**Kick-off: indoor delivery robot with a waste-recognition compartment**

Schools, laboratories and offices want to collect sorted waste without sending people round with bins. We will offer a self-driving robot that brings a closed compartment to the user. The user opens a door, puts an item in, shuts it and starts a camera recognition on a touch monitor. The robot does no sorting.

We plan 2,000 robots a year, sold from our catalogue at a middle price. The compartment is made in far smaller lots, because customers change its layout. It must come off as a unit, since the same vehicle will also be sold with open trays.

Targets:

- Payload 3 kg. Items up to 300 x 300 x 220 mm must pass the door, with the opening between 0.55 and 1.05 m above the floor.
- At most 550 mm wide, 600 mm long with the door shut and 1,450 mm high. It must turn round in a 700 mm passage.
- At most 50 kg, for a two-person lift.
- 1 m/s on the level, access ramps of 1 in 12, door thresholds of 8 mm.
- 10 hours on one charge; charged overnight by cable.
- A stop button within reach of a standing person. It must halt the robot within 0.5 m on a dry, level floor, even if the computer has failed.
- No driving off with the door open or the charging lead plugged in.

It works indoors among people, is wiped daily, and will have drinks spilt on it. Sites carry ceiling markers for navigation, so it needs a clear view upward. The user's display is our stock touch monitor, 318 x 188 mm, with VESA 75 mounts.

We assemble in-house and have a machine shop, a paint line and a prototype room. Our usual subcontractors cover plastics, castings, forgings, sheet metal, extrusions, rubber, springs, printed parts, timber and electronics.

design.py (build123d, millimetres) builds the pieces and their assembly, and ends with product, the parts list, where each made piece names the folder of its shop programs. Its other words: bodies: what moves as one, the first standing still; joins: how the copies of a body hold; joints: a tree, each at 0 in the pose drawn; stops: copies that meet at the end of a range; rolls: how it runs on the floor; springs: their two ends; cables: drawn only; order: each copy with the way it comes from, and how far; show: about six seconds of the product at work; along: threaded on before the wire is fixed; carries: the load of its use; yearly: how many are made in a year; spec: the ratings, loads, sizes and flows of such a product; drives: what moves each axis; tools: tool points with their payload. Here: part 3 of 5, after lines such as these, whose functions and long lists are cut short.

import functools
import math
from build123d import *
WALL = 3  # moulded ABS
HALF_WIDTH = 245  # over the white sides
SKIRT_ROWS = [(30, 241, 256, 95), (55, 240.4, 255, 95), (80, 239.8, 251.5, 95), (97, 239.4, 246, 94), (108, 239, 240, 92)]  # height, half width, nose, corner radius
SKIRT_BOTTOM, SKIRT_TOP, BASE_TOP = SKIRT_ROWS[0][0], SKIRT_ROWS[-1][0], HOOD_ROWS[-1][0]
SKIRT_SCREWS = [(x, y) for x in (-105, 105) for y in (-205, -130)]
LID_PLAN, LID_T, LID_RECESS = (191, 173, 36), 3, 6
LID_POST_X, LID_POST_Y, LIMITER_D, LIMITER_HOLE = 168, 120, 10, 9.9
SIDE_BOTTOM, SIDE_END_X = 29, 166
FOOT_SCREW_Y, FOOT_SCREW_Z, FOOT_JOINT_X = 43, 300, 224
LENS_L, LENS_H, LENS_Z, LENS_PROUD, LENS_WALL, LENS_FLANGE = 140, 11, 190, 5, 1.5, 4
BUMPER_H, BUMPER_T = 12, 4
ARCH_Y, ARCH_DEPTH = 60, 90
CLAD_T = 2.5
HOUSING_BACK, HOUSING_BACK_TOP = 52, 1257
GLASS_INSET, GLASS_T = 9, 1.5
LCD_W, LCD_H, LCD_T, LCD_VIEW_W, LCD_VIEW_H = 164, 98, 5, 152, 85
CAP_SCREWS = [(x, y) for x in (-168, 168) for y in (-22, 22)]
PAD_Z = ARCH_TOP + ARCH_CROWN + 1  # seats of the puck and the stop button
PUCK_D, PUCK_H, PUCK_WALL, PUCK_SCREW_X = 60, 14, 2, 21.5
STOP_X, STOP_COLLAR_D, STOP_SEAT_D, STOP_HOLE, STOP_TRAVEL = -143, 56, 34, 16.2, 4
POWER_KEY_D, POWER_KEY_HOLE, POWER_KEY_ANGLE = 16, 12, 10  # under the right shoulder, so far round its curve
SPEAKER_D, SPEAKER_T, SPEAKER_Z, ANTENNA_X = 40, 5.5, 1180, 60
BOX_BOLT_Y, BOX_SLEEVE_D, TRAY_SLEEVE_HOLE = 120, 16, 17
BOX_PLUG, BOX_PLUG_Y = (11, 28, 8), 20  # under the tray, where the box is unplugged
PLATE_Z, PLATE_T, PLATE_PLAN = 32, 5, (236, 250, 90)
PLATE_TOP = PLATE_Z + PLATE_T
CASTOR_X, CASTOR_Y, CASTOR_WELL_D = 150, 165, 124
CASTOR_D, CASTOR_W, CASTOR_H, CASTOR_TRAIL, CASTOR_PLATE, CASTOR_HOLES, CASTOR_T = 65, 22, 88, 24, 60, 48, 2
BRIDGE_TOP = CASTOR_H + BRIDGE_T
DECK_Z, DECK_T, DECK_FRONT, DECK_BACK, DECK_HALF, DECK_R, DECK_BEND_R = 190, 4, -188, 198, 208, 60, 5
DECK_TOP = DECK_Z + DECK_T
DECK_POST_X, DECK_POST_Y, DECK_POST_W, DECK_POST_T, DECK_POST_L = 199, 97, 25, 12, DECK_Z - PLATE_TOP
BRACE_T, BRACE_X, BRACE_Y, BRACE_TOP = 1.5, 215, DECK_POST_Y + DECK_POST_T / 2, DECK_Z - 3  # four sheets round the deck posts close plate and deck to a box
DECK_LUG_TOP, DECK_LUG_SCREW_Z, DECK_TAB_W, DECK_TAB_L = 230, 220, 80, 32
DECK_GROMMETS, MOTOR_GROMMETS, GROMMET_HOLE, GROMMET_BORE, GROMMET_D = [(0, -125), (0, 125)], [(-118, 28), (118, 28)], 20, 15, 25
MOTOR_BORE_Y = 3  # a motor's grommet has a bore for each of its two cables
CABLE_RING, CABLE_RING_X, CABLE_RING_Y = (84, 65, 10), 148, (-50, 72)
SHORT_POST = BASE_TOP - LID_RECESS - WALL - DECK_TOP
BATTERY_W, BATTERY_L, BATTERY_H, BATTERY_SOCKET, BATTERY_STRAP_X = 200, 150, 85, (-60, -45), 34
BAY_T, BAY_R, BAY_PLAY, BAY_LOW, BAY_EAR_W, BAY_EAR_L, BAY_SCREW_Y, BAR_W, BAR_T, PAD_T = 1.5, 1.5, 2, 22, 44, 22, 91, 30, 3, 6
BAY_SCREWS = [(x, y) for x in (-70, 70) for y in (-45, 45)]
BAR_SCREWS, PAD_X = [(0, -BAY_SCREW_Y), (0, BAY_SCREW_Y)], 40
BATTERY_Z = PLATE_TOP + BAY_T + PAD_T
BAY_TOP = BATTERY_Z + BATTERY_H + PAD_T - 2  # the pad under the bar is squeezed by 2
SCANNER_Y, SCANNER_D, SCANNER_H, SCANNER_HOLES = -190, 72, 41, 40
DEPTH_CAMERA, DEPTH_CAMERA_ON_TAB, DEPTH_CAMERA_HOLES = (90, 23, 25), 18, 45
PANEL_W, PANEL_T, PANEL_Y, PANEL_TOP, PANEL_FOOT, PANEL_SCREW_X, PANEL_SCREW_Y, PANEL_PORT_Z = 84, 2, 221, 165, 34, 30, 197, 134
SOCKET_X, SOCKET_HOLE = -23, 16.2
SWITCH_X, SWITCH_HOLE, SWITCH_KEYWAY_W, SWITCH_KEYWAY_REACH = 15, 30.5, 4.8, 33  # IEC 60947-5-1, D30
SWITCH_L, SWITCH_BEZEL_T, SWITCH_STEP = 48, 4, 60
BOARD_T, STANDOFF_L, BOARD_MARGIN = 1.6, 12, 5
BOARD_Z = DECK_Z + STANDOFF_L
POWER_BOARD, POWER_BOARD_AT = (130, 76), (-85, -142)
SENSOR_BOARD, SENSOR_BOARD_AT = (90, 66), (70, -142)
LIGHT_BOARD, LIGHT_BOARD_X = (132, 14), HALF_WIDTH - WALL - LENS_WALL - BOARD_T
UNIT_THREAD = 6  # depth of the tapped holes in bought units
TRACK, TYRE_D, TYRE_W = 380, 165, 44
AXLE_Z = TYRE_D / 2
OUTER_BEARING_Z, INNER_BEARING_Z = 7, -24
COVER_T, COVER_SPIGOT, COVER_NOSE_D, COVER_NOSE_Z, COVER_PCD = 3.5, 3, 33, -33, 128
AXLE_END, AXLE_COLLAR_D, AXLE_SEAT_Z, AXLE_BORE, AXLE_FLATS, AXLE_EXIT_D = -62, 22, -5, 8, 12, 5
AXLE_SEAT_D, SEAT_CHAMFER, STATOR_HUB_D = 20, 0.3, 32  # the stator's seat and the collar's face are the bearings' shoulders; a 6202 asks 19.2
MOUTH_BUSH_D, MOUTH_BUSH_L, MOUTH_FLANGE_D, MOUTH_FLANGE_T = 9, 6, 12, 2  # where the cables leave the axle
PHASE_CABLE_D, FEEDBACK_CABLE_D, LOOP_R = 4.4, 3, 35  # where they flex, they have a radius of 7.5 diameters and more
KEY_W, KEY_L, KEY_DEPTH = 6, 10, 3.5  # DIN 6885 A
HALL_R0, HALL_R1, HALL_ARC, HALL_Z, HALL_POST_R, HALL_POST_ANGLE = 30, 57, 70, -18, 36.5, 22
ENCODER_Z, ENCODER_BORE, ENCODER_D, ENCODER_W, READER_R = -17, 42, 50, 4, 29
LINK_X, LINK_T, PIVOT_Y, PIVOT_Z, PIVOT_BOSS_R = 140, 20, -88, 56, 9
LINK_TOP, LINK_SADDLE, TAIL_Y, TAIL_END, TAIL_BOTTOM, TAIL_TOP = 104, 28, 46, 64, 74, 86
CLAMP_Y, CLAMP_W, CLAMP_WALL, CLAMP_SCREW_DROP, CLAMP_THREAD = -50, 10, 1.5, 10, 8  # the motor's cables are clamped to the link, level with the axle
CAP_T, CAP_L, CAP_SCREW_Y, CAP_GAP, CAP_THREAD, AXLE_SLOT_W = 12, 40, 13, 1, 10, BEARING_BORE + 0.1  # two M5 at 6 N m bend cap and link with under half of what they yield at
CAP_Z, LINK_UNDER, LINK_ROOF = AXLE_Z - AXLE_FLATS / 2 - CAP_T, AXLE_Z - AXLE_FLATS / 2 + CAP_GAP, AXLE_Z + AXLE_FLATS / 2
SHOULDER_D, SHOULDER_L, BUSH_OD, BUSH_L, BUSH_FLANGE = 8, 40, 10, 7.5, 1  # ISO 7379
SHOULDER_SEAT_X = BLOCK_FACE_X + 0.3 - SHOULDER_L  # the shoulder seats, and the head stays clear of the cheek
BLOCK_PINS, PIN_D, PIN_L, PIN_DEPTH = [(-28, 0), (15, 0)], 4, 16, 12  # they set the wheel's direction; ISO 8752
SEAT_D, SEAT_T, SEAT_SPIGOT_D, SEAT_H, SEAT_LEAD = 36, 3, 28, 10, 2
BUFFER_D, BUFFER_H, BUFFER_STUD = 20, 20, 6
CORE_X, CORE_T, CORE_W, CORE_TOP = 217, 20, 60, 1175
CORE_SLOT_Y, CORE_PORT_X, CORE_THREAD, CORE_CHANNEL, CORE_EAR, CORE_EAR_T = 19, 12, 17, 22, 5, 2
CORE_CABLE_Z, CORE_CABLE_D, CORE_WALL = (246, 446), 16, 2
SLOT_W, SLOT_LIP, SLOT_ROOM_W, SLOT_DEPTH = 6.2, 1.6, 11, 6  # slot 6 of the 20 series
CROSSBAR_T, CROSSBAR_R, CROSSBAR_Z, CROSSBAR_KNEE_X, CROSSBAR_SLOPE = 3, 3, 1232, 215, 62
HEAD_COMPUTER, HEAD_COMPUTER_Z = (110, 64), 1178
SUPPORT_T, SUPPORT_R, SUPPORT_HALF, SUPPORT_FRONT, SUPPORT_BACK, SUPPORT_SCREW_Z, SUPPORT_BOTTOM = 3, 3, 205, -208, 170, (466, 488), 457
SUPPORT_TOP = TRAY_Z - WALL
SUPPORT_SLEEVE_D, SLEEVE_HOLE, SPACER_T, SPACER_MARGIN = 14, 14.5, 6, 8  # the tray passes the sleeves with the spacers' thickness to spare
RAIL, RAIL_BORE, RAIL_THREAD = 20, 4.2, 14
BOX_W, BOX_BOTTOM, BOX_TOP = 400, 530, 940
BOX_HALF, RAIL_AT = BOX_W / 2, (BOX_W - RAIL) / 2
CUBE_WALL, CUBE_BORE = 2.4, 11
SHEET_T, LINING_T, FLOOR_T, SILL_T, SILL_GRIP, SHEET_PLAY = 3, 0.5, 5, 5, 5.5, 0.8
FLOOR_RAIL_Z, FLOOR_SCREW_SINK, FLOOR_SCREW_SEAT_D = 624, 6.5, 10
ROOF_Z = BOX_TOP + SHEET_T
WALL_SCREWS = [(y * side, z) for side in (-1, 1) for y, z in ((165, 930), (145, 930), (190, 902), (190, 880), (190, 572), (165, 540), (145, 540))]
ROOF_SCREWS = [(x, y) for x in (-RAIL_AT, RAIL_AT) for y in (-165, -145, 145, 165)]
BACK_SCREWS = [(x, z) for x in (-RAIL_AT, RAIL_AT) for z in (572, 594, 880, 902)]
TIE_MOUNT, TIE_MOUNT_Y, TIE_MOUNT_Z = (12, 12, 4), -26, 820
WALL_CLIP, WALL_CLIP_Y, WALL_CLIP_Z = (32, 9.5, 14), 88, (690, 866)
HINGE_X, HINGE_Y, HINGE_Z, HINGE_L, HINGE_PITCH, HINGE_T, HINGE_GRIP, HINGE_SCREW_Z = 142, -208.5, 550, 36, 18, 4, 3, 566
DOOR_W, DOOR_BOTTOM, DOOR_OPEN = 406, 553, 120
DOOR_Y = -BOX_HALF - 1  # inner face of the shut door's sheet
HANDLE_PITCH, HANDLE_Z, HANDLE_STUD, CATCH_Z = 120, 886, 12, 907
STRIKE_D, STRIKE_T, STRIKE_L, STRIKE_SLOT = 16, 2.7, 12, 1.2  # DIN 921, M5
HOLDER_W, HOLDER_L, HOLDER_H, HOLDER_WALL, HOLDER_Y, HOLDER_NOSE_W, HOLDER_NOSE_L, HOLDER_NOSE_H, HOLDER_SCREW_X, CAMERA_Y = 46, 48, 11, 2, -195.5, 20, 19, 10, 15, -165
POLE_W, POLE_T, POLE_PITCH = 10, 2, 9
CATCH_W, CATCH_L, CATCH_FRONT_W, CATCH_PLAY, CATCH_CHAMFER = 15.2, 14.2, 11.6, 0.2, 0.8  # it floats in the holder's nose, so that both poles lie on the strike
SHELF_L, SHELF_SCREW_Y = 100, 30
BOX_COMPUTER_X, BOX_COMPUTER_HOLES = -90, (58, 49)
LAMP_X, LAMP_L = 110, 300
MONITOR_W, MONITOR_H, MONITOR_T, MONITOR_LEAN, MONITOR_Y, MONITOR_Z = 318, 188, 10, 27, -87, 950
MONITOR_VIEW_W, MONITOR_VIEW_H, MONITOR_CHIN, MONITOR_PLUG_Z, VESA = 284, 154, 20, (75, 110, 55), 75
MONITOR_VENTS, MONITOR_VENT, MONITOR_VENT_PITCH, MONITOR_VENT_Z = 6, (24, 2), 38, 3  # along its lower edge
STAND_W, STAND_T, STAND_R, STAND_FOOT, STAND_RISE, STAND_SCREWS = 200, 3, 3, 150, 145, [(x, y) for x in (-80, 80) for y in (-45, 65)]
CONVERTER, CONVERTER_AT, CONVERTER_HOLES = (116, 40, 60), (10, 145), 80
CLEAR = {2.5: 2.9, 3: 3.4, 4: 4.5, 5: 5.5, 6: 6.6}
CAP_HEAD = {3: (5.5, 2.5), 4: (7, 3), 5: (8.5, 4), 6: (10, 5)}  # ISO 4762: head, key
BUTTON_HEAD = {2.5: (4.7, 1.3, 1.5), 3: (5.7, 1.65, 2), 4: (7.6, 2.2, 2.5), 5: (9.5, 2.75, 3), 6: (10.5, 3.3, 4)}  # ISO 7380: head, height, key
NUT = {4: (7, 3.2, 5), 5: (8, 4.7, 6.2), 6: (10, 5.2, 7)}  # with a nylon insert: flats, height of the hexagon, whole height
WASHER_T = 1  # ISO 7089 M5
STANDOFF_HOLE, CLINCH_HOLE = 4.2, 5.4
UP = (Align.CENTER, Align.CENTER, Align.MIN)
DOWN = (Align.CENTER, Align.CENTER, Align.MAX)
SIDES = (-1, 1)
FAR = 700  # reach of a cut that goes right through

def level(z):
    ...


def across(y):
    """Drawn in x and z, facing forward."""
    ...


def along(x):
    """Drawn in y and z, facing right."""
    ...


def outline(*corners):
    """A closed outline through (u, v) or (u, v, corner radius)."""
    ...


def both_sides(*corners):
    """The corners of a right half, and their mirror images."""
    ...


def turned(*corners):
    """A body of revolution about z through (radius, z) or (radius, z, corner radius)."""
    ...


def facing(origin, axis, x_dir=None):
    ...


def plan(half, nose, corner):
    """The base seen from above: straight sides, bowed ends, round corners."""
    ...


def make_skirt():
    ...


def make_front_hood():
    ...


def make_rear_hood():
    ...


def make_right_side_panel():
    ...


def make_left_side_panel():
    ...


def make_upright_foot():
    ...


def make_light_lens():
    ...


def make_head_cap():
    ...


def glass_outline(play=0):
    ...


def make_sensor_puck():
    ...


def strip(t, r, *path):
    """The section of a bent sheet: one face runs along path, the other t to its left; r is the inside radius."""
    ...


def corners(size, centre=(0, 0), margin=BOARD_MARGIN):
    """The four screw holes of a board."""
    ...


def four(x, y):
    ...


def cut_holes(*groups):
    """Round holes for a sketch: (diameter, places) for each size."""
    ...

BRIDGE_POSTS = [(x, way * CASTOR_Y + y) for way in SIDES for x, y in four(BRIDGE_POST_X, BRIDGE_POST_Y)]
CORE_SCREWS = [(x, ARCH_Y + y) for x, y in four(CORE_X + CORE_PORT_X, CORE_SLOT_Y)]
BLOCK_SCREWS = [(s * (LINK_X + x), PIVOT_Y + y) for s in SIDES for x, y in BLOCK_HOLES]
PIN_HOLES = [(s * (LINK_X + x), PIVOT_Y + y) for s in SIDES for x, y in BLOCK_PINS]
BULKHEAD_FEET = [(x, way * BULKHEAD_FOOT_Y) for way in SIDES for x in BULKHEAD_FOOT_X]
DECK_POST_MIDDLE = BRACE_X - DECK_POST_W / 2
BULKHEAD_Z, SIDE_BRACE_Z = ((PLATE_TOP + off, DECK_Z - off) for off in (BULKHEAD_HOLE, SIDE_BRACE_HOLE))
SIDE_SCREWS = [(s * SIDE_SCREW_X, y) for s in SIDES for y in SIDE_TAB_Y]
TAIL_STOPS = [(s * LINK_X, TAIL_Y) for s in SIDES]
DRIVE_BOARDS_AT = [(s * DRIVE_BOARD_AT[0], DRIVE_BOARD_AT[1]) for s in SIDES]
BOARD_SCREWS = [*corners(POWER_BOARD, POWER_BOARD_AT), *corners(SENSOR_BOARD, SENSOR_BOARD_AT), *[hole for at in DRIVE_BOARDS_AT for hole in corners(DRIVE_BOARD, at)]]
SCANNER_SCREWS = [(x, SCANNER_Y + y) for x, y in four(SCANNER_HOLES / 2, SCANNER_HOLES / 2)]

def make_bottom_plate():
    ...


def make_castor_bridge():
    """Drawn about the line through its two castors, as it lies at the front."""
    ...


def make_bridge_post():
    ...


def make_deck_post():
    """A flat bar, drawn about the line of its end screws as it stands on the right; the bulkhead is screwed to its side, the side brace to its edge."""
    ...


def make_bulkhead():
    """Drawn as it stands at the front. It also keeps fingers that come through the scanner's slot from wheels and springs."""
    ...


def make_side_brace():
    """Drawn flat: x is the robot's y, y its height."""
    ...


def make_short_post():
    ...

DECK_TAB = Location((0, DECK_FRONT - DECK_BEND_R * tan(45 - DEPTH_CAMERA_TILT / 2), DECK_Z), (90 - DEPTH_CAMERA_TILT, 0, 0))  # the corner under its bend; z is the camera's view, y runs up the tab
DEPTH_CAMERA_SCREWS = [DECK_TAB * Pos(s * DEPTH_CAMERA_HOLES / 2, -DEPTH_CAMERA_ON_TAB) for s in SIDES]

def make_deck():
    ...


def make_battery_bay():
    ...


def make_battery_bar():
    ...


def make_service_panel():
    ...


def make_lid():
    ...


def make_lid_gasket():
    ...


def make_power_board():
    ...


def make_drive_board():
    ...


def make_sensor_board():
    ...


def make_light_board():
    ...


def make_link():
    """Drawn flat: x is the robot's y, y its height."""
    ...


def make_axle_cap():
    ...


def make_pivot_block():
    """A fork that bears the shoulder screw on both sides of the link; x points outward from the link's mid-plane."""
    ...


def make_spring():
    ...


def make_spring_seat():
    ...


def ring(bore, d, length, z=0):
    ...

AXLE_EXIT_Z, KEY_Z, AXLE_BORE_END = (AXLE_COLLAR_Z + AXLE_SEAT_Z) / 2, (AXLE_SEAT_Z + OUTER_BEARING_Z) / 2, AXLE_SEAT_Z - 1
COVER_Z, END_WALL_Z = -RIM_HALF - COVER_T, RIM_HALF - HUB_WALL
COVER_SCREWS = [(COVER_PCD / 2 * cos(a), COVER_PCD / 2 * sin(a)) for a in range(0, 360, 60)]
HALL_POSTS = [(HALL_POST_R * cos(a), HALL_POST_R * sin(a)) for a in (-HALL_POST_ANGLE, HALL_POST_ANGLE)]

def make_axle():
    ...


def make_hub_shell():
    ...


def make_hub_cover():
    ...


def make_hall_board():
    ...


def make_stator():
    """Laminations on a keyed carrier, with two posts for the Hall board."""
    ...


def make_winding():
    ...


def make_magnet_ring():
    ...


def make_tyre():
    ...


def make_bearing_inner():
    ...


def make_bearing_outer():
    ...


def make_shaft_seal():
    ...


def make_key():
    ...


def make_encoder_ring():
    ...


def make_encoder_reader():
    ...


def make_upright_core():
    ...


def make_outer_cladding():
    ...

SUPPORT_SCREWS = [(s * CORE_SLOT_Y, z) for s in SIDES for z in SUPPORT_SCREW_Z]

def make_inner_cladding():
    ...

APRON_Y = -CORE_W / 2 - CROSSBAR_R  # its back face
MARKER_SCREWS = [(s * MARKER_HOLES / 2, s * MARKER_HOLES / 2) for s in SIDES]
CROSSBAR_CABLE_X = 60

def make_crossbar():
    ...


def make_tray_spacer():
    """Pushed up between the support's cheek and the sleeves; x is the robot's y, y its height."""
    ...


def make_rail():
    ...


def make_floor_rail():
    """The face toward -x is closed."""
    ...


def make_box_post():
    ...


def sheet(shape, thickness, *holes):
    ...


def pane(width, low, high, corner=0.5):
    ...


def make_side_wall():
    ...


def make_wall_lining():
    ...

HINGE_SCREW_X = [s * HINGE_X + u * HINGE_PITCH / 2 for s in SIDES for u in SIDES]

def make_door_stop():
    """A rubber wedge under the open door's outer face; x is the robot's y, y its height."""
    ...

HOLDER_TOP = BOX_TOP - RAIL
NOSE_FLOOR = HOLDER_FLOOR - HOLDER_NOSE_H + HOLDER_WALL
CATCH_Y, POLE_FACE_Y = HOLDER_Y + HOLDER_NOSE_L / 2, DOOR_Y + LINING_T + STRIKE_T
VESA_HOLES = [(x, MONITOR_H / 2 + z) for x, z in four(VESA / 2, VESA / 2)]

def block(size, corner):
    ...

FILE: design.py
def tapped(unit, d, depth, places):
    """The unit with tapped holes in its face on z = 0."""
    with BuildPart() as drilled:
        add(unit)
        extrude(cut_holes((d, places)), amount=depth, mode=Mode.SUBTRACT)
    return drilled.part


def make_castor_plate():
    with BuildPart() as plate:
        with BuildSketch():
            RectangleRounded(CASTOR_PLATE, CASTOR_PLATE, 6)
            add(cut_holes((CLEAR[6], four(CASTOR_HOLES / 2, CASTOR_HOLES / 2))), mode=Mode.SUBTRACT)
        extrude(amount=-CASTOR_T)
        add(turned((0, -CASTOR_T), (17, -CASTOR_T), (21, -6.4), (5, -6.4), (5, -13.7), (7.5, -13.7), (5, -16), (0, -16)))  # upper race and king pin
    return plate.part


def make_castor_fork():
    """The wheel trails at +y."""
    crown, axle, inner = -11, CASTOR_D / 2 - CASTOR_H, CASTOR_W + 6
    with BuildPart() as fork:
        extrude(across(0) * strip(2.5, 3, (-inner / 2, -CASTOR_H), (-inner / 2, crown - 2.5), (inner / 2, crown - 2.5), (inner / 2, -CASTOR_H)), amount=CASTOR_D, both=True)
        cheek = outline((-22, crown), (-22, crown - 9, 5), (CASTOR_TRAIL - 2, axle - 10, 9), (CASTOR_TRAIL + 12, axle - 5, 9), (22, crown - 9, 20), (22, crown))
        extrude(along(0) * cheek, amount=CASTOR_D, both=True, mode=Mode.INTERSECT)
        add(turned((0, crown), (22, crown), (21, -6.5), (0, -6.5)))  # lower race
        with Locations((0, 0, crown)):
            Cylinder(5.1, 12, mode=Mode.SUBTRACT)
        with Locations(facing((0, CASTOR_TRAIL, axle), (1, 0, 0))):
            Cylinder(3, inner + 12)
        for s in SIDES:  # head and nut of the axle bolt
            with BuildSketch(Plane((s * (inner / 2 + 2.5), CASTOR_TRAIL, axle), z_dir=(s, 0, 0))):
                RegularPolygon(5, 6, major_radius=False)
            extrude(amount=3)
    return fork.part


def make_castor_wheel():
    r, half = CASTOR_D / 2, CASTOR_W / 2
    side = [(3.1, half + 2.8), (8, half + 2.8), (8, half - 5), (r - 10, half - 5), (r - 9, half), (r, half, 5)]
    return turned(*side, *[(c[0], -c[1], *c[2:]) for c in reversed(side)])


def make_bush():
    return turned((SHOULDER_D / 2 + 0.02, BUSH_FLANGE), (7.5, BUSH_FLANGE), (7.5, 0), (BUSH_OD / 2, 0), (BUSH_OD / 2, BUSH_FLANGE - BUSH_L + 0.8), (BUSH_OD / 2 - 0.45, BUSH_FLANGE - BUSH_L), (SHOULDER_D / 2 + 0.02, BUSH_FLANGE - BUSH_L))


def make_rubber_stop():
    return turned((0, -BUFFER_STUD), (3, -BUFFER_STUD), (3, 0), (BUFFER_D / 2, 0), (BUFFER_D / 2, BUFFER_H), (0, BUFFER_H))


def make_grommet(panel, sizes=(GROMMET_HOLE, GROMMET_BORE, GROMMET_D)):
    """The push-in kind, with a cone on the far side; it is slit, and goes round its cables once their plugs are through."""
    hole, r, flange = (d / 2 for d in sizes)
    with BuildPart() as grommet:
        add(turned((r, -2, 0.8), (hole - 0.5, -2), (hole + 0.8, 0), (hole, 0), (hole, panel), (flange, panel), (flange, panel + 2, 1), (r, panel + 2, 0.8)))
        with Locations((0, hole)):
            Box(0.3, hole, 2 * hole, mode=Mode.SUBTRACT)
    return grommet.part


def make_motor_grommet():
    """Its two bores grip the motor's cables."""
    with BuildPart() as grommet:
        add(make_grommet(DECK_T))
        with Locations((0, 0, DECK_T / 2)):
            Cylinder(GROMMET_BORE / 2 + 1, DECK_T + 2)
        with BuildSketch():
            add(cut_holes((PHASE_CABLE_D, [(0, -MOTOR_BORE_Y)]), (FEEDBACK_CABLE_D, [(0, MOTOR_BORE_Y)])))
            with Locations((0, -MOTOR_BORE_Y)):
                Rectangle(0.3, GROMMET_D, align=(Align.CENTER, Align.MIN))
        extrude(amount=GROMMET_D, both=True, mode=Mode.SUBTRACT)
    return grommet.part


def make_cable_clamp():
    """It lies on z = 0, the cables run along x, and its screw stands toward -y. The lid is hinged and latches."""
    wide, high = PHASE_CABLE_D + FEEDBACK_CABLE_D, PHASE_CABLE_D
    with BuildPart() as clamp:
        with BuildSketch(along(0)):
            with Locations((0, CLAMP_WALL + high / 2)):
                RectangleRounded(wide + 2 * CLAMP_WALL, high + 2 * CLAMP_WALL, CLAMP_WALL)
                SlotOverall(wide, high, mode=Mode.SUBTRACT)
        extrude(amount=CLAMP_W / 2, both=True)
        with BuildSketch():
            with Locations((0, -CLAMP_SCREW_DROP / 2)):
                Rectangle(CLAMP_W, CLAMP_SCREW_DROP)
            with Locations((0, -CLAMP_SCREW_DROP)):
                Circle(CLAMP_W / 2)
                Circle(CLEAR[4] / 2, mode=Mode.SUBTRACT)
        extrude(amount=CLAMP_WALL)
    return clamp.part


def make_mouth_bush():
    """Its flange seats on z = 0, and its mouth is rounded."""
    bore, r, flange = AXLE_BORE / 2, MOUTH_BUSH_D / 2, MOUTH_FLANGE_D / 2
    return turned((bore, MOUTH_BUSH_L), (r, MOUTH_BUSH_L), (r, 0), (flange, 0), (flange, -MOUTH_FLANGE_T), (bore, -MOUTH_FLANGE_T, 1.8))


def make_tie_mount():
    width, length, height = TIE_MOUNT
    with BuildPart() as mount:
        add(block((width, length, 1.5), 1.5))
        add(block((width - 4, length - 4, height), 1))
        with Locations((0, 0, 1.5)):
            Box(width, 3, 1.3, align=UP, mode=Mode.SUBTRACT)
    return mount.part


def make_box_plug():
    return block(BOX_PLUG, 1)


def make_cable_loop(size, wall):
    """A band round cables that run along y, stuck down on z = 0; it springs open at the slit."""
    width, height, length = size
    with BuildPart() as loop:
        with BuildSketch(across(0)):
            with Locations((0, height / 2)):
                RectangleRounded(width, height, 2 * wall)
                RectangleRounded(width - 2 * wall, height - 2 * wall, wall, mode=Mode.SUBTRACT)
            with Locations((0, height)):
                Rectangle(0.6, 4 * wall, rotation=30, mode=Mode.SUBTRACT)
        extrude(amount=length / 2, both=True)
    return loop.part


def make_snap_bush():
    """Split, so that it closes to go in; its flange seats on z = 0."""
    r = CORE_CABLE_D / 2
    with BuildPart() as bush:
        add(turned((r - 1.2, 1, 0.5), (r + 1.5, 1), (r + 1.5, 0), (r, 0), (r, -CORE_WALL), (r + 0.4, -CORE_WALL), (r - 0.6, -CORE_WALL - 1.5), (r - 1.2, -CORE_WALL - 1.5)))
        with Locations((r, 0)):
            Box(r, 3, r, mode=Mode.SUBTRACT)
    return bush.part


def make_lead_sleeve():
    return ring(AXLE_EXIT_D - 0.6, AXLE_EXIT_D - 0.04, (AXLE_COLLAR_D - AXLE_BORE) / 2)

def make_battery():
    with BuildPart() as strap:
        extrude(along(0) * strip(1.5, 12, (-60, -2), (-42, 22), (42, 22), (60, -2)), amount=10, both=True)
    with BuildPart() as pack:
        add(block((BATTERY_W, BATTERY_L, BATTERY_H), 8))
        fillet(pack.edges().group_by(Axis.Z)[-1], 3)
        with Locations((*BATTERY_SOCKET, BATTERY_H)):
            Box(22, 10, 8, align=UP)
        with Locations(*[(s * BATTERY_STRAP_X, 0, BATTERY_H) for s in SIDES]):  # two straps to lift it by
            add(strap.part)
    return pack.part


def make_foam_pad():
    return block((BAR_W - 4, BATTERY_L - 20, PAD_T), 2)


def make_scanner():
    r = SCANNER_D / 2
    return tapped(turned((0, 0), (r, 0), (r, 20), (r - 3, 21), (r - 3, SCANNER_H, 4), (0, SCANNER_H)), 3, UNIT_THREAD, four(SCANNER_HOLES / 2, SCANNER_HOLES / 2))


def make_depth_camera():
    """It looks along z."""
    height, depth = DEPTH_CAMERA[1:]
    with BuildPart() as camera:
        add(block(DEPTH_CAMERA, height / 2 - 1))
        extrude(level(depth - 1) * cut_holes((10, [(x, 0) for x in (-32, -14, 14, 32)])), amount=1, mode=Mode.SUBTRACT)
    return tapped(camera.part, 3, UNIT_THREAD, [(s * DEPTH_CAMERA_HOLES / 2, 0) for s in SIDES])


def make_bumper():
    size = SKIRT_ROWS[0][1:]
    with BuildPart() as strip_:
        with BuildSketch(level(SKIRT_BOTTOM)):
            add(plan(*[v + BUMPER_T for v in size]))
            add(plan(*size), mode=Mode.SUBTRACT)
            Rectangle(2 * SIDE_END_X - 2, FAR, align=(Align.CENTER, Align.MAX), mode=Mode.INTERSECT)
        extrude(amount=BUMPER_H)
    return strip_.part


def make_charging_socket():
    """GX16; the back of the panel lies on its flange, on z = 0."""
    return turned((0, -12), (4.8, -12), (4.8, -7.5), (8, -7.5), (8, -2.5), (9.5, -2.5), (9.5, 0), (8, 0), (8, 11.5), (6.6, 11.5), (6.6, 1), (0, 1))


def make_panel_nut(d, flats, height):
    with BuildPart() as nut:
        with BuildSketch():
            RegularPolygon(flats / 2, 6, major_radius=False)
            Circle(d / 2, mode=Mode.SUBTRACT)
        extrude(amount=height)
    return nut.part


def make_main_switch():
    """A cam switch; its bezel seats on z = 0, and its key stands toward x."""
    with BuildPart() as switch:
        add(turned((0, -SWITCH_L), (14, -SWITCH_L, 1), (14, -10), (15, -10), (15, 0), (19, 0), (19, SWITCH_BEZEL_T, 1.5), (0, SWITCH_BEZEL_T)))
        with Locations((SWITCH_HOLE / 2, 0)):
            Box(4, SWITCH_KEYWAY_W - 0.2, PANEL_T - 0.2, align=DOWN)
    return switch.part


def make_main_switch_knob():
    with BuildPart() as knob:
        with Locations((0, 0, SWITCH_BEZEL_T)):
            Cylinder(12, 4, align=UP)
            add(block((28, 7, 15), 3))
    return knob.part


def make_stop_switch():
    """For a 16 mm hole; the collar seats on z = 0."""
    return turned((0, -28), (7.5, -28), (7.5, -10), (8, -10), (8, 0), (STOP_SEAT_D / 2, 0), (STOP_SEAT_D / 2, 2), (0, 2))


def make_stop_head():
    return turned((0, 2), (5, 2), (5, 6), (15, 6), (15, 11, 4), (0, 12))


def make_power_key():
    """Its groove lies between the two shells of the head."""
    r, neck, inside = POWER_KEY_D / 2, POWER_KEY_HOLE / 2 - 0.2, -WALL - 0.4
    return turned((0, 2.6), (r, 2.6, 1), (r, 0.6), (neck, 0.6), (neck, inside), (r, inside), (r, inside - 5), (0, inside - 5))


def make_marker_camera():
    with BuildPart() as camera:
        add(block((38, 38, 22), 3))
        Cylinder(10, PAD_Z + PUCK_H - 3 - CROSSBAR_Z - CROSSBAR_T, align=UP)
    return tapped(camera.part, 3, UNIT_THREAD, MARKER_SCREWS)


def make_head_glass():
    """The black cover glass with the display's frame behind it; its face lies on z = 0."""
    with BuildPart() as glass:
        extrude(glass_outline(), amount=-GLASS_T)
        Box(LCD_W, LCD_H, GLASS_T + LCD_T, align=DOWN)
        Box(LCD_VIEW_W, LCD_VIEW_H, GLASS_T, align=DOWN, mode=Mode.SUBTRACT)
    return glass.part


def picture(width, height, depth):
    with BuildPart() as screen:
        Box(width, height, depth, align=DOWN)
    return screen.part


def make_head_screen():
    return picture(LCD_VIEW_W, LCD_VIEW_H, GLASS_T)


def computer(size, holes, d, sockets, middle=0):
    with BuildPart() as board:
        add(sheet(Pos(middle, 0) * pane(size[0], -size[1] / 2, size[1] / 2, 3), BOARD_T, (d, holes)))
        with Locations((0, 0, BOARD_T)):
            with GridLocations(4, 1, 7, 1):  # heat sink
                Box(1.5, 28, 9, align=UP)
            Box(28, 28, 2, align=UP)
        with Locations(*[(x, y, BOARD_T) for x, y in sockets]):
            Box(14, 13, 8, align=UP)
    return board.part


def make_head_computer():
    return computer(HEAD_COMPUTER, corners(HEAD_COMPUTER), 3.2, [(s * (HEAD_COMPUTER[0] / 2 - 7), y) for s in SIDES for y in (-14.5, 0, 14.5)])


def make_box_computer():
    return computer((85, 56), four(BOX_COMPUTER_HOLES[0] / 2, BOX_COMPUTER_HOLES[1] / 2), 2.7, [(45.5, y) for y in (-18, 0, 18)], 10)


def make_speaker():
    r = SPEAKER_D / 2
    return turned((0, 2), (r - 3, 0), (r, 0), (r, 2), (9, 3.5), (9, SPEAKER_T), (0, SPEAKER_T))


def make_antenna():
    return block((12, 40, 0.6), 1)


def make_corner_cube():
    """Its three rails leave toward -x, -y and -z."""
    with BuildPart() as cube:
        Box(RAIL, RAIL, RAIL)
        with Locations(*[facing(Vector(axis) * RAIL / 2, axis) for axis in ((1, 0, 0), (0, 1, 0), (0, 0, 1))]):
            CounterBoreHole(CLEAR[5] / 2, CUBE_BORE / 2, RAIL - CUBE_WALL)
    return cube.part


def hinge_leaf(low, high, thick, hole_z, knuckles):
    """About the pin, along x, as it stands with the door shut."""
    with BuildPart() as leaf:
        with Locations((0, 0.5, (low + high) / 2)):
            Box(HINGE_L, thick, high - low, align=(Align.CENTER, Align.MIN, Align.CENTER))
        for x in knuckles:
            with Locations(facing((x * HINGE_L / 3, 0, 0), (1, 0, 0))):
                Cylinder(4, HINGE_L / 3 - 0.2)
            with Locations((x * HINGE_L / 3, 2, math.copysign(3, low + high))):
                Box(HINGE_L / 3 - 0.2, 3, 4)
        extrude(across(0) * cut_holes((CLEAR[4], [(s * HINGE_PITCH / 2, hole_z) for s in SIDES])), amount=RAIL, both=True, mode=Mode.SUBTRACT)
    return leaf.part


def make_hinge_fixed_leaf():
    with BuildPart() as leaf:
        add(hinge_leaf(BOX_BOTTOM + 2 - HINGE_Z, -4.3, -BOX_HALF - HINGE_Y - 0.5, BOX_BOTTOM + RAIL / 2 - HINGE_Z, SIDES))
        Cylinder(2, HINGE_L - 1, rotation=(0, 90, 0))
        seats = cut_holes((8.2, [(s * HINGE_PITCH / 2, BOX_BOTTOM + RAIL / 2 - HINGE_Z) for s in SIDES]))
        extrude(across(-BOX_HALF - HINGE_Y - HINGE_GRIP) * seats, amount=RAIL, mode=Mode.SUBTRACT)
    return leaf.part


def make_hinge_moving_leaf():
    with BuildPart() as leaf:
        add(hinge_leaf(4.3, HINGE_SCREW_Z + 7 - HINGE_Z, HINGE_T, HINGE_SCREW_Z - HINGE_Z, (0,)))
        Cylinder(2.03, HINGE_L, rotation=(0, 90, 0), mode=Mode.SUBTRACT)
    return leaf.part


def make_handle():
    half = HANDLE_PITCH / 2
    with BuildPart() as handle:
        with BuildLine(Plane.XZ):
            FilletPolyline((-half, 0), (-half, 28), (half, 28), (half, 0), radius=12)
        with BuildSketch():
            with Locations((-half, 0)):
                Circle(4.5)
        sweep()
        with Locations((-half, 0), (half, 0)):
            add(turned(*shank(4, HANDLE_STUD), (0, 0)))
    return handle.part


def make_door_strike():
    """A steel screw with a large flat head. Its slot runs along y, from one pole of the catch to the other."""
    with BuildPart() as screw:
        add(turned(*shank(5, STRIKE_L), (STRIKE_D / 2, 0), (STRIKE_D / 2, STRIKE_T, 0.4), (0, STRIKE_T)))
        with Locations((0, 0, STRIKE_T)):
            Box(STRIKE_SLOT, STRIKE_D, STRIKE_T / 2, align=DOWN, mode=Mode.SUBTRACT)
    return screw.part


POLE_Z, POLE_L = [CATCH_Z + s * POLE_PITCH / 2 for s in SIDES], CATCH_Y + CATCH_L / 2 - HOLDER_WALL - POLE_FACE_Y


def make_catch_plate():
    """A pole of the catch; its face lies on y = 0."""
    with BuildPart() as pole:
        Box(POLE_W, POLE_L, POLE_T, align=(Align.CENTER, Align.MIN, Align.CENTER))
    return pole.part


def make_door_catch():
    """The housing, with the magnet between the poles and the reed switch above them."""
    height = HOLDER_TOP - NOSE_FLOOR - CATCH_PLAY
    with BuildPart() as catch:
        with BuildSketch(level(NOSE_FLOOR)):
            with Locations((0, CATCH_Y)):
                RectangleRounded(CATCH_W, CATCH_L, 1)
        extrude(amount=height)
        chamfer(catch.edges().group_by(Axis.Z)[0], CATCH_CHAMFER)
        with Locations((0, CATCH_Y, NOSE_FLOOR)):
            Box(CATCH_FRONT_W, HOLDER_NOSE_L / 2, height, align=(Align.CENTER, Align.MAX, Align.MIN))
        with Locations(*[(0, POLE_FACE_Y, z) for z in POLE_Z]):
            add(make_catch_plate(), mode=Mode.SUBTRACT)
    return catch.part


def make_box_camera():
    """A board camera that looks down through an M12 lens."""
    with BuildPart() as camera:
        add(block((25, 24, 5), 2))
        Cylinder(7, 10, align=DOWN)
    return camera.part


def make_lamp():
    return block((12, LAMP_L, 7), 1)


def make_monitor():
    with BuildPart() as monitor:
        extrude(across(MONITOR_T) * pane(MONITOR_W, 0, MONITOR_H, 4), amount=MONITOR_T)
        extrude(across(1) * pane(MONITOR_VIEW_W + 2.4, MONITOR_CHIN - 1.2, MONITOR_CHIN + MONITOR_VIEW_H + 1.2, 0), amount=1, mode=Mode.SUBTRACT)
        extrude(across(MONITOR_T) * cut_holes((4, VESA_HOLES)), amount=UNIT_THREAD, mode=Mode.SUBTRACT)  # VESA 75
        with BuildSketch(across(2)):
            with Locations((0, MONITOR_VENT_Z)):
                with GridLocations(MONITOR_VENT_PITCH, 1, MONITOR_VENTS, 1):
                    SlotOverall(*MONITOR_VENT)
        extrude(amount=2, mode=Mode.SUBTRACT)
        with Locations(*[(MONITOR_W / 2, MONITOR_T / 2, z) for z in MONITOR_PLUG_Z]):  # plugs for video, supply and touch
            Box(16, 7, 13, align=(Align.MIN, Align.CENTER, Align.CENTER))
    return monitor.part


def make_monitor_screen():
    return picture(MONITOR_VIEW_W, MONITOR_VIEW_H, 1)


def make_converter():
    with BuildPart() as case:
        extrude(across(0) * outline(*both_sides((CONVERTER[0] / 2, 0), (CONVERTER[0] / 2, CONVERTER[2], 6))), amount=CONVERTER[1] / 2, both=True)
        with Locations((0, CONVERTER[1] / 2, CONVERTER[2] / 2)):
            with GridLocations(8, 1, 11, 1):  # vents
                Box(3, 6, CONVERTER[2] - 20, mode=Mode.SUBTRACT)
    return tapped(case.part, 4, UNIT_THREAD, [(s * CONVERTER_HOLES / 2, 0) for s in SIDES])


# ---- Fasteners


def socketed(body, top, key, depth):
    with BuildPart() as screw:
        add(body)
        with BuildSketch(level(top)):
            RegularPolygon(key / 2, 6, major_radius=False)
        extrude(amount=-depth, mode=Mode.SUBTRACT)
    return screw.part


def shank(d, length):
    return [(0, -length), (0.38 * d, -length), (d / 2, 0.12 * d - length), (d / 2, 0)]


@functools.cache
def make_cap_screw(d, length):
    head, key = CAP_HEAD[d]
    return socketed(turned(*shank(d, length), (head / 2, 0), (head / 2, 0.9 * d), (0.45 * head, d), (0, d)), d, key, 0.55 * d)


@functools.cache
def make_button_screw(d, length):
    head, height, key = BUTTON_HEAD[d]
    return socketed(turned(*shank(d, length), (head / 2, 0), (head / 2, 0.15 * height), (0.42 * head, 0.55 * height), (0.27 * head, height), (0, height)), height, key, 0.6 * height)


@functools.cache
def make_tapping_screw(d, length):
    with BuildPart() as screw:
        add(turned((0, -length), (0.1 * d, -length), (d / 2, 0.8 * d - length), (d / 2, 0), (0.94 * d, 0), (0.94 * d, 0.48 * d), (0.63 * d, 0.83 * d), (0, 0.83 * d)))
        with Locations(*[Location((0, 0, 0.83 * d), turn) for turn in (0, 90)]):
            Box(d, 0.2 * d, 0.8 * d, mode=Mode.SUBTRACT)
    return screw.part


def make_shoulder_screw():
    r, top = SHOULDER_D / 2, SHOULDER_L + 5.5
    return socketed(turned(*shank(6, 11)[:3], (3, -2.6), (2.3, -2.6), (2.3, 0), (r, 0), (r, SHOULDER_L), (6.5, SHOULDER_L), (6.5, top - 0.5), (6, top), (0, top)), top, 4, 3.3)


@functools.cache
def make_nut(d):
    flats, height, top = NUT[d]
    with BuildPart() as nut:
        with BuildSketch():
            RegularPolygon(flats / 2, 6, major_radius=False)
            Circle(d / 2, mode=Mode.SUBTRACT)
        extrude(amount=height)
        add(turned((d / 2, height), (0.47 * flats, height), (0.47 * flats, top - 0.6), (0.4 * flats, top), (d / 2, top)))
    return nut.part


def make_washer():
    return ring(5.3, 10, WASHER_T)


@functools.cache
def make_hammer_nut(d):
    """For slot 6, turned and tight: the slot runs along x, and its lips lie on z = 0. Its leaf spring bears on the slot's floor and keeps it where it is put."""
    width, length, thick, floor = 5.8, 10, 3.1, SLOT_LIP - SLOT_DEPTH
    turning = lambda half: outline((width / 2, half, 2.6), (-width / 2, half), (-width / 2, -half, 2.6), (width / 2, -half))
    with BuildPart() as nut:
        extrude(along(0) * outline(*both_sides((length / 2, 0), (length / 2, 1 - thick), (length / 2 - 1, -thick))), amount=width, both=True)
        extrude(turning(length / 2), amount=-thick, mode=Mode.INTERSECT)
        extrude(turning(width / 2), amount=1.3)
        Hole(d / 2)
        extrude(across(0) * outline(*both_sides((2.4, floor), (2.9, -thick), (2.7, -thick), (2.25, floor + 0.2))), amount=1, both=True)
    return nut.part


def make_spring_pin():
    """Drawn as it sits in its hole; the slot lies along the load."""
    r, wall = PIN_D / 2, 0.8
    with BuildPart() as pin:
        add(turned((r - wall, 0), (r - wall / 2, 0), (r, wall), (r, PIN_L - wall), (r - wall / 2, PIN_L), (r - wall, PIN_L)))
        with Locations((0, -r)):
            Box(0.5, PIN_D, PIN_L, align=UP, mode=Mode.SUBTRACT)
    return pin.part


def make_clinch_nut():
    return turned((2, -0.9), (CLINCH_HOLE / 2, -0.9), (CLINCH_HOLE / 2, 0), (3.95, 0), (3.95, 2), (2, 2))


def make_standoff(d):
    return ring(d, STANDOFF_HOLE, STANDOFF_L)


def make_sleeve(d, outside, length):
    return ring(d + 0.3, outside, length)


def make_hood_sleeve():
    """Rolled and split, so that it springs to its hole; it stands on the post and carries the lid, and so sets the gasket's squeeze."""
    with BuildPart() as sleeve:
        add(ring(LIMITER_D - 2.6, LIMITER_D, WALL + LID_RECESS - LID_T))
        with Locations((0, LIMITER_D / 2)):
            Box(0.4, LIMITER_D, 2 * LIMITER_D, mode=Mode.SUBTRACT)
    return sleeve.part


# ---- Places; where there are two, the left comes first

X, Y, Z = Vector(1, 0, 0), Vector(0, 1, 0), Vector(0, 0, 1)
ARCH = Location((0, ARCH_Y))
UPRIGHTS = [Location((0, ARCH_Y), turn) for turn in (180, 0)]
ENDS = [Location((0, 0), turn) for turn in (0, 180)]  # front, rear
HUBS = [facing((s * TRACK / 2, 0, AXLE_Z), s * X, Z) for s in SIDES]
CASTORS = [Vector(x, y, CASTOR_H) for x, y in four(CASTOR_X, CASTOR_Y)]
RAIL_Z = (BOX_BOTTOM + RAIL / 2, BOX_TOP - RAIL / 2)
CORNERS = [(Vector(u * RAIL_AT, v * RAIL_AT, z), (u * X, v * Y, w * Z)) for w, z in zip(SIDES, RAIL_Z) for v in SIDES for u in SIDES]  # middle, and the three ways out
CUBES = [facing(at, c, a if a.cross(b).dot(c) > 0 else b) for at, (a, b, c) in CORNERS]
CUBE_SCREWS = [facing(at + way * (CUBE_WALL - RAIL / 2), way) for at, ways in CORNERS for way in ways]
FLOOR_SCREWS = [facing((x, y, FLOOR_RAIL_Z), x * X) for x, y in four(BOX_HALF - FLOOR_SCREW_SINK, RAIL_AT)]
CABLE_CLAMPS = [facing((s * (LINK_X - LINK_T / 2), CLAMP_Y, AXLE_Z), -s * X, -s * Y) for s in SIDES]
MAIN_SWITCH = facing((SWITCH_X, PANEL_Y, PANEL_PORT_Z), Y, Z)
HINGES = [Location((s * HINGE_X, HINGE_Y, HINGE_Z)) for s in SIDES]
SWING = Rot(DOOR_OPEN, 0, 0)
DOOR = Pos(0, HINGE_Y, HINGE_Z) * SWING * Pos(0, -HINGE_Y, -HINGE_Z)
SHELF_Z, CROSSBAR_TOP, HOUSING_INSIDE = BOX_BOTTOM + RAIL, CROSSBAR_Z + CROSSBAR_T, HOUSING_BACK - WALL
HEAD_COMPUTER_Y, DOOR_INSIDE = APRON_Y - CROSSBAR_T + STANDOFF_L, DOOR_Y + LINING_T

# Where a hammer nut lies: on the slotted face, z out of it, x along the slot
LUG_SLOTS = [upright * facing((CORE_X, s * CORE_SLOT_Y, DECK_LUG_SCREW_Z), -X, Z) for upright in UPRIGHTS for s in SIDES]
SUPPORT_SLOTS = [upright * facing((CORE_X, y, z), -X, Z) for upright in UPRIGHTS for y, z in SUPPORT_SCREWS]
WALL_SLOTS = [facing((s * BOX_HALF, y, z), s * X, Z if abs(y) == RAIL_AT else Y) for s in SIDES for y, z in WALL_SCREWS]
BACK_SLOTS = [facing((x, BOX_HALF, z), Y, Z) for x, z in BACK_SCREWS]
ROOF_SLOTS = [facing((x, y, BOX_TOP), Z, Y) for x, y in ROOF_SCREWS]
SHELF_SLOTS = [facing((x, y, SHELF_Z), Z, Y) for x, y in four(RAIL_AT, SHELF_SCREW_Y)]
FOOT_SLOTS = [facing((x, y, BOX_BOTTOM), -Z, Y) for x, y in four(RAIL_AT, BOX_BOLT_Y)]
HOLDER_SLOTS = [facing((s * HOLDER_SCREW_X, -RAIL_AT, HOLDER_TOP), -Z, X) for s in SIDES]
HINGE_SLOTS = [facing((x, -BOX_HALF, RAIL_Z[0]), -Y, X) for x in HINGE_SCREW_X]
CORE_SLOTS = [*LUG_SLOTS, *SUPPORT_SLOTS]
SHEET_SLOTS = [*WALL_SLOTS, *BACK_SLOTS, *ROOF_SLOTS]
BOX_SLOTS = [*SHELF_SLOTS, *SHEET_SLOTS, *FOOT_SLOTS, *HOLDER_SLOTS, *HINGE_SLOTS]


def upright_on(z, places):
    return [Location((x, y, z)) for x, y in places]


def hanging_from(z, places):
    return [facing((x, y, z), -Z) for x, y in places]


def lifted(places, height):
    return [place * Pos(0, 0, height) for place in places]


BRACE_SCREWS = [
    *upright_on(PLATE_TOP + BRACE_T, BULKHEAD_FEET),
    *[facing((x, y, z), y * Y) for x, y in four(DECK_POST_MIDDLE, BRACE_Y + BRACE_T) for z in BULKHEAD_Z],
    *[facing((x, y, z), x * X) for x, y in four(BRACE_X + BRACE_T, DECK_POST_Y) for z in SIDE_BRACE_Z],
]


if __name__ == "__main__":
    skirt, foot, lens, light_board = make_skirt(), make_upright_foot(), make_light_lens(), make_light_board()
    bridge, bridge_post, deck_post, short_post = make_castor_bridge(), make_bridge_post(), make_deck_post(), make_short_post()
    castor_plate, castor_fork, castor_wheel = make_castor_plate(), make_castor_fork(), make_castor_wheel()
    link, axle_cap, pivot_block, bush, shoulder_screw = make_link(), make_axle_cap(), make_pivot_block(), make_bush(), make_shoulder_screw()
    spring, seat, rubber_stop, foam_pad = make_spring(), make_spring_seat(), make_rubber_stop(), make_foam_pad()
    axle, key, stator, winding, hall_board = make_axle(), make_key(), make_stator(), make_winding(), make_hall_board()
    hub_shell, hub_cover, magnet_ring, tyre, seal = make_hub_shell(), make_hub_cover(), make_magnet_ring(), make_tyre(), make_shaft_seal()
    bearing_inner, bearing_outer, encoder_ring, encoder_reader = make_bearing_inner(), make_bearing_outer(), make_encoder_ring(), make_encoder_reader()
    core, outer_cladding, inner_cladding, drive_board = make_upright_core(), make_outer_cladding(), make_inner_cladding(), make_drive_board()
    cube, box_rail, box_post, floor_rail = make_corner_cube(), make_rail(), make_box_post(), make_floor_rail()
    side_wall, wall_lining, lamp, door_stop = make_side_wall(), make_wall_lining(), make_lamp(), make_door_stop()
    fixed_leaf, moving_leaf, clinch_nut, box_grommet = make_hinge_fixed_leaf(), make_hinge_moving_leaf(), make_clinch_nut(), make_grommet(SHEET_T)
    cable_ring, cable_clip, washer = make_cable_loop(CABLE_RING, 2), make_cable_loop(WALL_CLIP, 1.2), make_washer()
    standoff, small_standoff, deck_grommet, head_grommet = make_standoff(3), make_standoff(2.5), make_grommet(DECK_T), make_grommet(CROSSBAR_T)
    support_sleeve, box_sleeve = make_sleeve(5, SUPPORT_SLEEVE_D, CORE_X - SUPPORT_HALF - SPACER_T), make_sleeve(4, BOX_SLEEVE_D, BOX_BOTTOM - SUPPORT_TOP)
    bulkhead, side_brace, spring_pin, tray_spacer = make_bulkhead(), make_side_brace(), make_spring_pin(), make_tray_spacer()
    limiter, box_plug, catch_plate = make_hood_sleeve(), make_box_plug(), make_catch_plate()
    cap, button, tapping = make_cap_screw, make_button_screw, make_tapping_screw
    bearing_seats = [hub * Pos(0, 0, z) for hub in HUBS for z in (OUTER_BEARING_Z, INNER_BEARING_Z)]
    link_middles = [(s * LINK_X, 0) for s in SIDES]
    head_computer_posts = [ARCH * facing((x, APRON_Y - CROSSBAR_T, z), Y) for x, z in corners(HEAD_COMPUTER, (0, HEAD_COMPUTER_Z))]
    assembly = Compound(children=[
        Pos(0, 0, PLATE_Z) * make_bottom_plate(),  # Bottom plate-1
        *[place * bridge_post for place in upright_on(PLATE_TOP, BRIDGE_POSTS)],  # Bridge post
        *[facing((x, y, PLATE_TOP), Z, x * X) * deck_post for x, y in four(DECK_POST_X, DECK_POST_Y)],  # Deck post
        *[place * cap(6, 16) for place in hanging_from(PLATE_Z, [*BRIDGE_POSTS, *four(DECK_POST_X, DECK_POST_Y)])],  # Plate screw
        *[end * bulkhead for end in ENDS],  # Bulkhead
        *[facing((s * BRACE_X, 0, 0), s * X, s * Y) * side_brace for s in SIDES],  # Side brace
        *[place * button(5, 10) for place in BRACE_SCREWS],  # Brace screw
        *[end * Pos(0, -CASTOR_Y, CASTOR_H) * bridge for end in ENDS],  # Castor bridge
        *[place * cap(6, 16) for place in upright_on(BRIDGE_TOP, BRIDGE_POSTS)],  # Bridge screw
        *[Location(at) * castor_plate for at in CASTORS],  # Castor plate
        *[Location(at) * castor_fork for at in CASTORS],  # Castor fork
        *[facing(at + (0, CASTOR_TRAIL, CASTOR_D / 2 - CASTOR_H), X) * castor_wheel for at in CASTORS],  # Castor wheel
        *[Location(at) * place * cap(6, 8) for at in CASTORS for place in hanging_from(-CASTOR_T, four(CASTOR_HOLES / 2, CASTOR_HOLES / 2))],  # Castor screw
        Pos(0, 0, PLATE_TOP) * make_battery_bay(),  # Battery bay-1
        *[place * button(4, 6) for place in upright_on(PLATE_TOP + BAY_T, BAY_SCREWS)],  # Bay screw
        *[place * clinch_nut for place in [*hanging_from(BAY_TOP - BAY_T, BAR_SCREWS), *upright_on(ROOF_Z + STAND_T, STAND_SCREWS)]],  # Clinch nut
        *[Pos(x, 0, z - PAD_T) * foam_pad for x, z in ((-PAD_X, BATTERY_Z), (PAD_X, BATTERY_Z), (0, BAY_TOP))],  # Foam pad
        Pos(0, 0, BATTERY_Z) * make_battery(),  # Battery-1
        Pos(0, 0, BAY_TOP) * make_battery_bar(),  # Battery bar-1
        *[place * cap(4, 8) for place in upright_on(BAY_TOP + BAR_T, BAR_SCREWS)],  # Bar screw
        Location() * make_deck(),  # Deck-1
        *[place * short_post for place in [*upright_on(DECK_TOP, four(LID_POST_X, LID_POST_Y)), *upright_on(DECK_Z - SHORT_POST, TAIL_STOPS)]],  # Short post
        *[place * cap(6, 16) for place in [*hanging_from(DECK_Z, four(LID_POST_X, LID_POST_Y)), *upright_on(DECK_TOP, [*TAIL_STOPS, *four(DECK_POST_X, DECK_POST_Y)])]],  # Deck screw
        *[place * deck_grommet for place in upright_on(DECK_Z, DECK_GROMMETS)],  # Deck grommet
        *[place * make_motor_grommet() for place in upright_on(DECK_Z, MOTOR_GROMMETS)],  # Motor grommet
        *[Pos(s * CABLE_RING_X, y, DECK_TOP) * cable_ring for s in SIDES for y in CABLE_RING_Y],  # Cable ring
        *[place * standoff for place in [*upright_on(DECK_Z, BOARD_SCREWS), *head_computer_posts]],  # Standoff
        *[place * button(3, 6) for place in [*upright_on(BOARD_Z + BOARD_T, BOARD_SCREWS), *lifted(head_computer_posts, STANDOFF_L + BOARD_T)]],  # Board screw
        Pos(*POWER_BOARD_AT, BOARD_Z) * make_power_board(),  # Power board-1
        Pos(*SENSOR_BOARD_AT, BOARD_Z) * make_sensor_board(),  # Sensor board-1
        *[place * drive_board for place in upright_on(BOARD_Z, DRIVE_BOARDS_AT)],  # Drive board
        Pos(0, SCANNER_Y, BRIDGE_TOP) * make_scanner(),  # Laser scanner-1
        DECK_TAB * Pos(0, -DEPTH_CAMERA_ON_TAB, DECK_T) * make_depth_camera(),  # Depth camera-1

        *[place * cap(3, 10) for place in hanging_from(CASTOR_H, SCANNER_SCREWS)],  # Scanner screw
        *[place * facing((0, 0, 0), -Z) * cap(3, 8) for place in DEPTH_CAMERA_SCREWS],  # Depth camera screw
        Location() * make_service_panel(),  # Service panel-1
        *[Pos(s * PANEL_SCREW_X, PANEL_SCREW_Y, BRIDGE_TOP + PANEL_T) * cap(4, 8) for s in SIDES],  # Panel screw
        facing((SOCKET_X, PANEL_Y - PANEL_T, PANEL_PORT_Z), Y) * make_charging_socket(),  # Charging socket-1
        facing((SOCKET_X, PANEL_Y, PANEL_PORT_Z), Y) * make_panel_nut(16, 18, 2),  # Socket nut-1
        MAIN_SWITCH * make_main_switch(),  # Main switch-1
        MAIN_SWITCH * make_main_switch_knob(),  # Main switch knob-1
        facing((SWITCH_X, PANEL_Y - PANEL_T, PANEL_PORT_Z), -Y, Z) * make_panel_nut(30, 36, 5),  # Switch nut-1
        *[along(s * LINK_X - LINK_T / 2).location * link for s in SIDES],  # Link
        *[facing((s * LINK_X + u * LINK_T / 2, PIVOT_Y, PIVOT_Z), u * X) * bush for s in SIDES for u in SIDES],  # Bush
        *[facing((s * LINK_X, PIVOT_Y, PLATE_TOP), Z, s * X) * pivot_block for s in SIDES],  # Pivot block
        *[place * spring_pin for place in upright_on(PLATE_Z, PIN_HOLES)],  # Spring pin
        *[place * cap(6, 14) for place in hanging_from(PLATE_Z, BLOCK_SCREWS)],  # Block screw
        *[facing((s * (LINK_X + SHOULDER_SEAT_X), PIVOT_Y, PIVOT_Z), s * X) * shoulder_screw for s in SIDES],  # Shoulder screw
        *[place * axle_cap for place in upright_on(CAP_Z, link_middles)],  # Axle cap
        *[place * cap(5, 20) for place in hanging_from(CAP_Z, four(LINK_X, CAP_SCREW_Y))],  # Axle screw
        *[place * make_cable_clamp() for place in CABLE_CLAMPS],  # Cable clamp
        *[place * Pos(0, -CLAMP_SCREW_DROP, CLAMP_WALL) * button(4, 8) for place in CABLE_CLAMPS],  # Clamp screw
        *[place * seat for place in [*upright_on(LINK_TOP, link_middles), *hanging_from(DECK_Z, link_middles)]],  # Spring seat
        *[place * cap(6, 25) for place in upright_on(LINK_TOP + SEAT_T + SEAT_H, link_middles)],  # Lower seat screw
        *[place * cap(6, 25) for place in hanging_from(DECK_Z - SEAT_T - SEAT_H, link_middles)],  # Upper seat screw
        *[place * make_nut(6) for place in upright_on(DECK_TOP, link_middles)],  # Seat nut
        *[place * spring for place in upright_on(LINK_TOP + SEAT_T, link_middles)],  # Spring
        *[place * rubber_stop for place in [*upright_on(PLATE_TOP, TAIL_STOPS), *hanging_from(DECK_Z - SHORT_POST, TAIL_STOPS)]],  # Rubber stop
        *[hub * axle for hub in HUBS],  # Axle
        *[hub * facing((AXLE_SEAT_D / 2 - KEY_DEPTH, 0, KEY_Z), X, Z) * key for hub in HUBS],  # Key
        *[hub * facing((AXLE_BORE / 2, 0, AXLE_EXIT_Z), X) * make_lead_sleeve() for hub in HUBS],  # Lead sleeve
        *[hub * Pos(0, 0, AXLE_END) * make_mouth_bush() for hub in HUBS],  # Mouth bush
        *[hub * stator for hub in HUBS],  # Stator
        *[hub * winding for hub in HUBS],  # Winding
        *[hub * Pos(0, 0, HALL_Z - BOARD_T) * hall_board for hub in HUBS],  # Hall board
        *[hub * place * button(3, 6) for hub in HUBS for place in hanging_from(HALL_Z - BOARD_T, HALL_POSTS)],  # Hall screw
        *[hub * Pos(-READER_R, 0, ENCODER_Z) * encoder_reader for hub in HUBS],  # Encoder reader
        *[hub * Pos(0, 0, ENCODER_Z) * encoder_ring for hub in HUBS],  # Encoder ring
        *[place * bearing_inner for place in bearing_seats],  # Bearing inner ring
        *[place * bearing_outer for place in bearing_seats],  # Bearing outer ring
        *[hub * hub_shell for hub in HUBS],  # Hub shell
        *[hub * magnet_ring for hub in HUBS],  # Magnet ring
        *[hub * tyre for hub in HUBS],  # Tyre
        *[hub * hub_cover for hub in HUBS],  # Hub cover
        *[hub * Pos(0, 0, COVER_NOSE_Z) * seal for hub in HUBS],  # Shaft seal
        *[hub * place * cap(3, 10) for hub in HUBS for place in hanging_from(COVER_Z, COVER_SCREWS)],  # Cover screw
        *[end * skirt for end in ENDS],  # Skirt
        *[end * place * cap(4, 8) for end in ENDS for place in upright_on(BRIDGE_TOP + WALL, SKIRT_SCREWS)],  # Skirt screw
        Location() * make_bumper(),  # Bumper strip-1
        Location() * make_front_hood(),  # Front hood-1
        Location() * make_rear_hood(),  # Rear hood-1
        *[place * limiter for place in upright_on(DECK_TOP + SHORT_POST, four(LID_POST_X, LID_POST_Y))],  # Hood sleeve
        Pos(0, 0, BASE_TOP - LID_T) * make_lid(),  # Lid-1
        Pos(0, 0, BASE_TOP - LID_T) * make_lid_gasket(),  # Lid gasket-1
        *[place * button(6, 20) for place in upright_on(BASE_TOP, four(LID_POST_X, LID_POST_Y))],  # Lid screw
        Location() * make_left_side_panel(),  # Left side panel-1
        Location() * make_right_side_panel(),  # Right side panel-1
        *[place * button(4, 8) for place in hanging_from(SIDE_BOTTOM, SIDE_SCREWS)],  # Side screw
        *[upright * facing((HALF_WIDTH - WALL, 0, LENS_Z), X, Y) * lens for upright in UPRIGHTS],  # Light lens
        *[upright * facing((LIGHT_BOARD_X, 0, LENS_Z), X, Y) * light_board for upright in UPRIGHTS],  # Light board
        *[upright * foot for upright in UPRIGHTS],  # Upright foot
        *[upright * facing((FOOT_JOINT_X - CLAD_T, s * FOOT_SCREW_Y, FOOT_SCREW_Z), -X) * tapping(3.5, 16) for upright in UPRIGHTS for s in SIDES],  # Foot screw
        *[upright * core for upright in UPRIGHTS],  # Upright core
        *[upright * facing((CORE_X, 0, z), -X, -Z) * make_snap_bush() for upright in UPRIGHTS for z in CORE_CABLE_Z],  # Snap bush
        *[place * cap(6, 20) for place in hanging_from(PLATE_Z, CORE_SCREWS)],  # Core screw
        *[place * make_hammer_nut(5) for place in lifted(CORE_SLOTS, -SLOT_LIP)],  # Core nut
        *[place * washer for place in lifted(LUG_SLOTS, DECK_T)],  # Lug washer
        *[place * cap(5, 10) for place in lifted(LUG_SLOTS, DECK_T + WASHER_T)],  # Lug screw
        *[upright * outer_cladding for upright in UPRIGHTS],  # Outer cladding
        *[upright * inner_cladding for upright in UPRIGHTS],  # Inner cladding
        ARCH * make_crossbar(),  # Crossbar-1
        *[place * cap(6, 16) for place in upright_on(CORE_TOP + CROSSBAR_T, CORE_SCREWS)],  # Crossbar screw
        *[Pos(s * CROSSBAR_CABLE_X, ARCH_Y, CROSSBAR_Z) * head_grommet for s in SIDES],  # Head grommet
        Pos(0, ARCH_Y, CROSSBAR_TOP) * make_marker_camera(),  # Marker camera-1
        *[ARCH * place * cap(3, 8) for place in hanging_from(CROSSBAR_Z, MARKER_SCREWS)],  # Marker camera screw
        ARCH * facing((0, HEAD_COMPUTER_Y, HEAD_COMPUTER_Z), Y, X) * make_head_computer(),  # Head computer-1
        ARCH * make_head_cap(),  # Head cap-1
        *[ARCH * place * tapping(3.5, 16) for place in hanging_from(CROSSBAR_Z, CAP_SCREWS)],  # Head cap screw
        Pos(0, ARCH_Y, PAD_Z) * make_sensor_puck(),  # Sensor puck-1
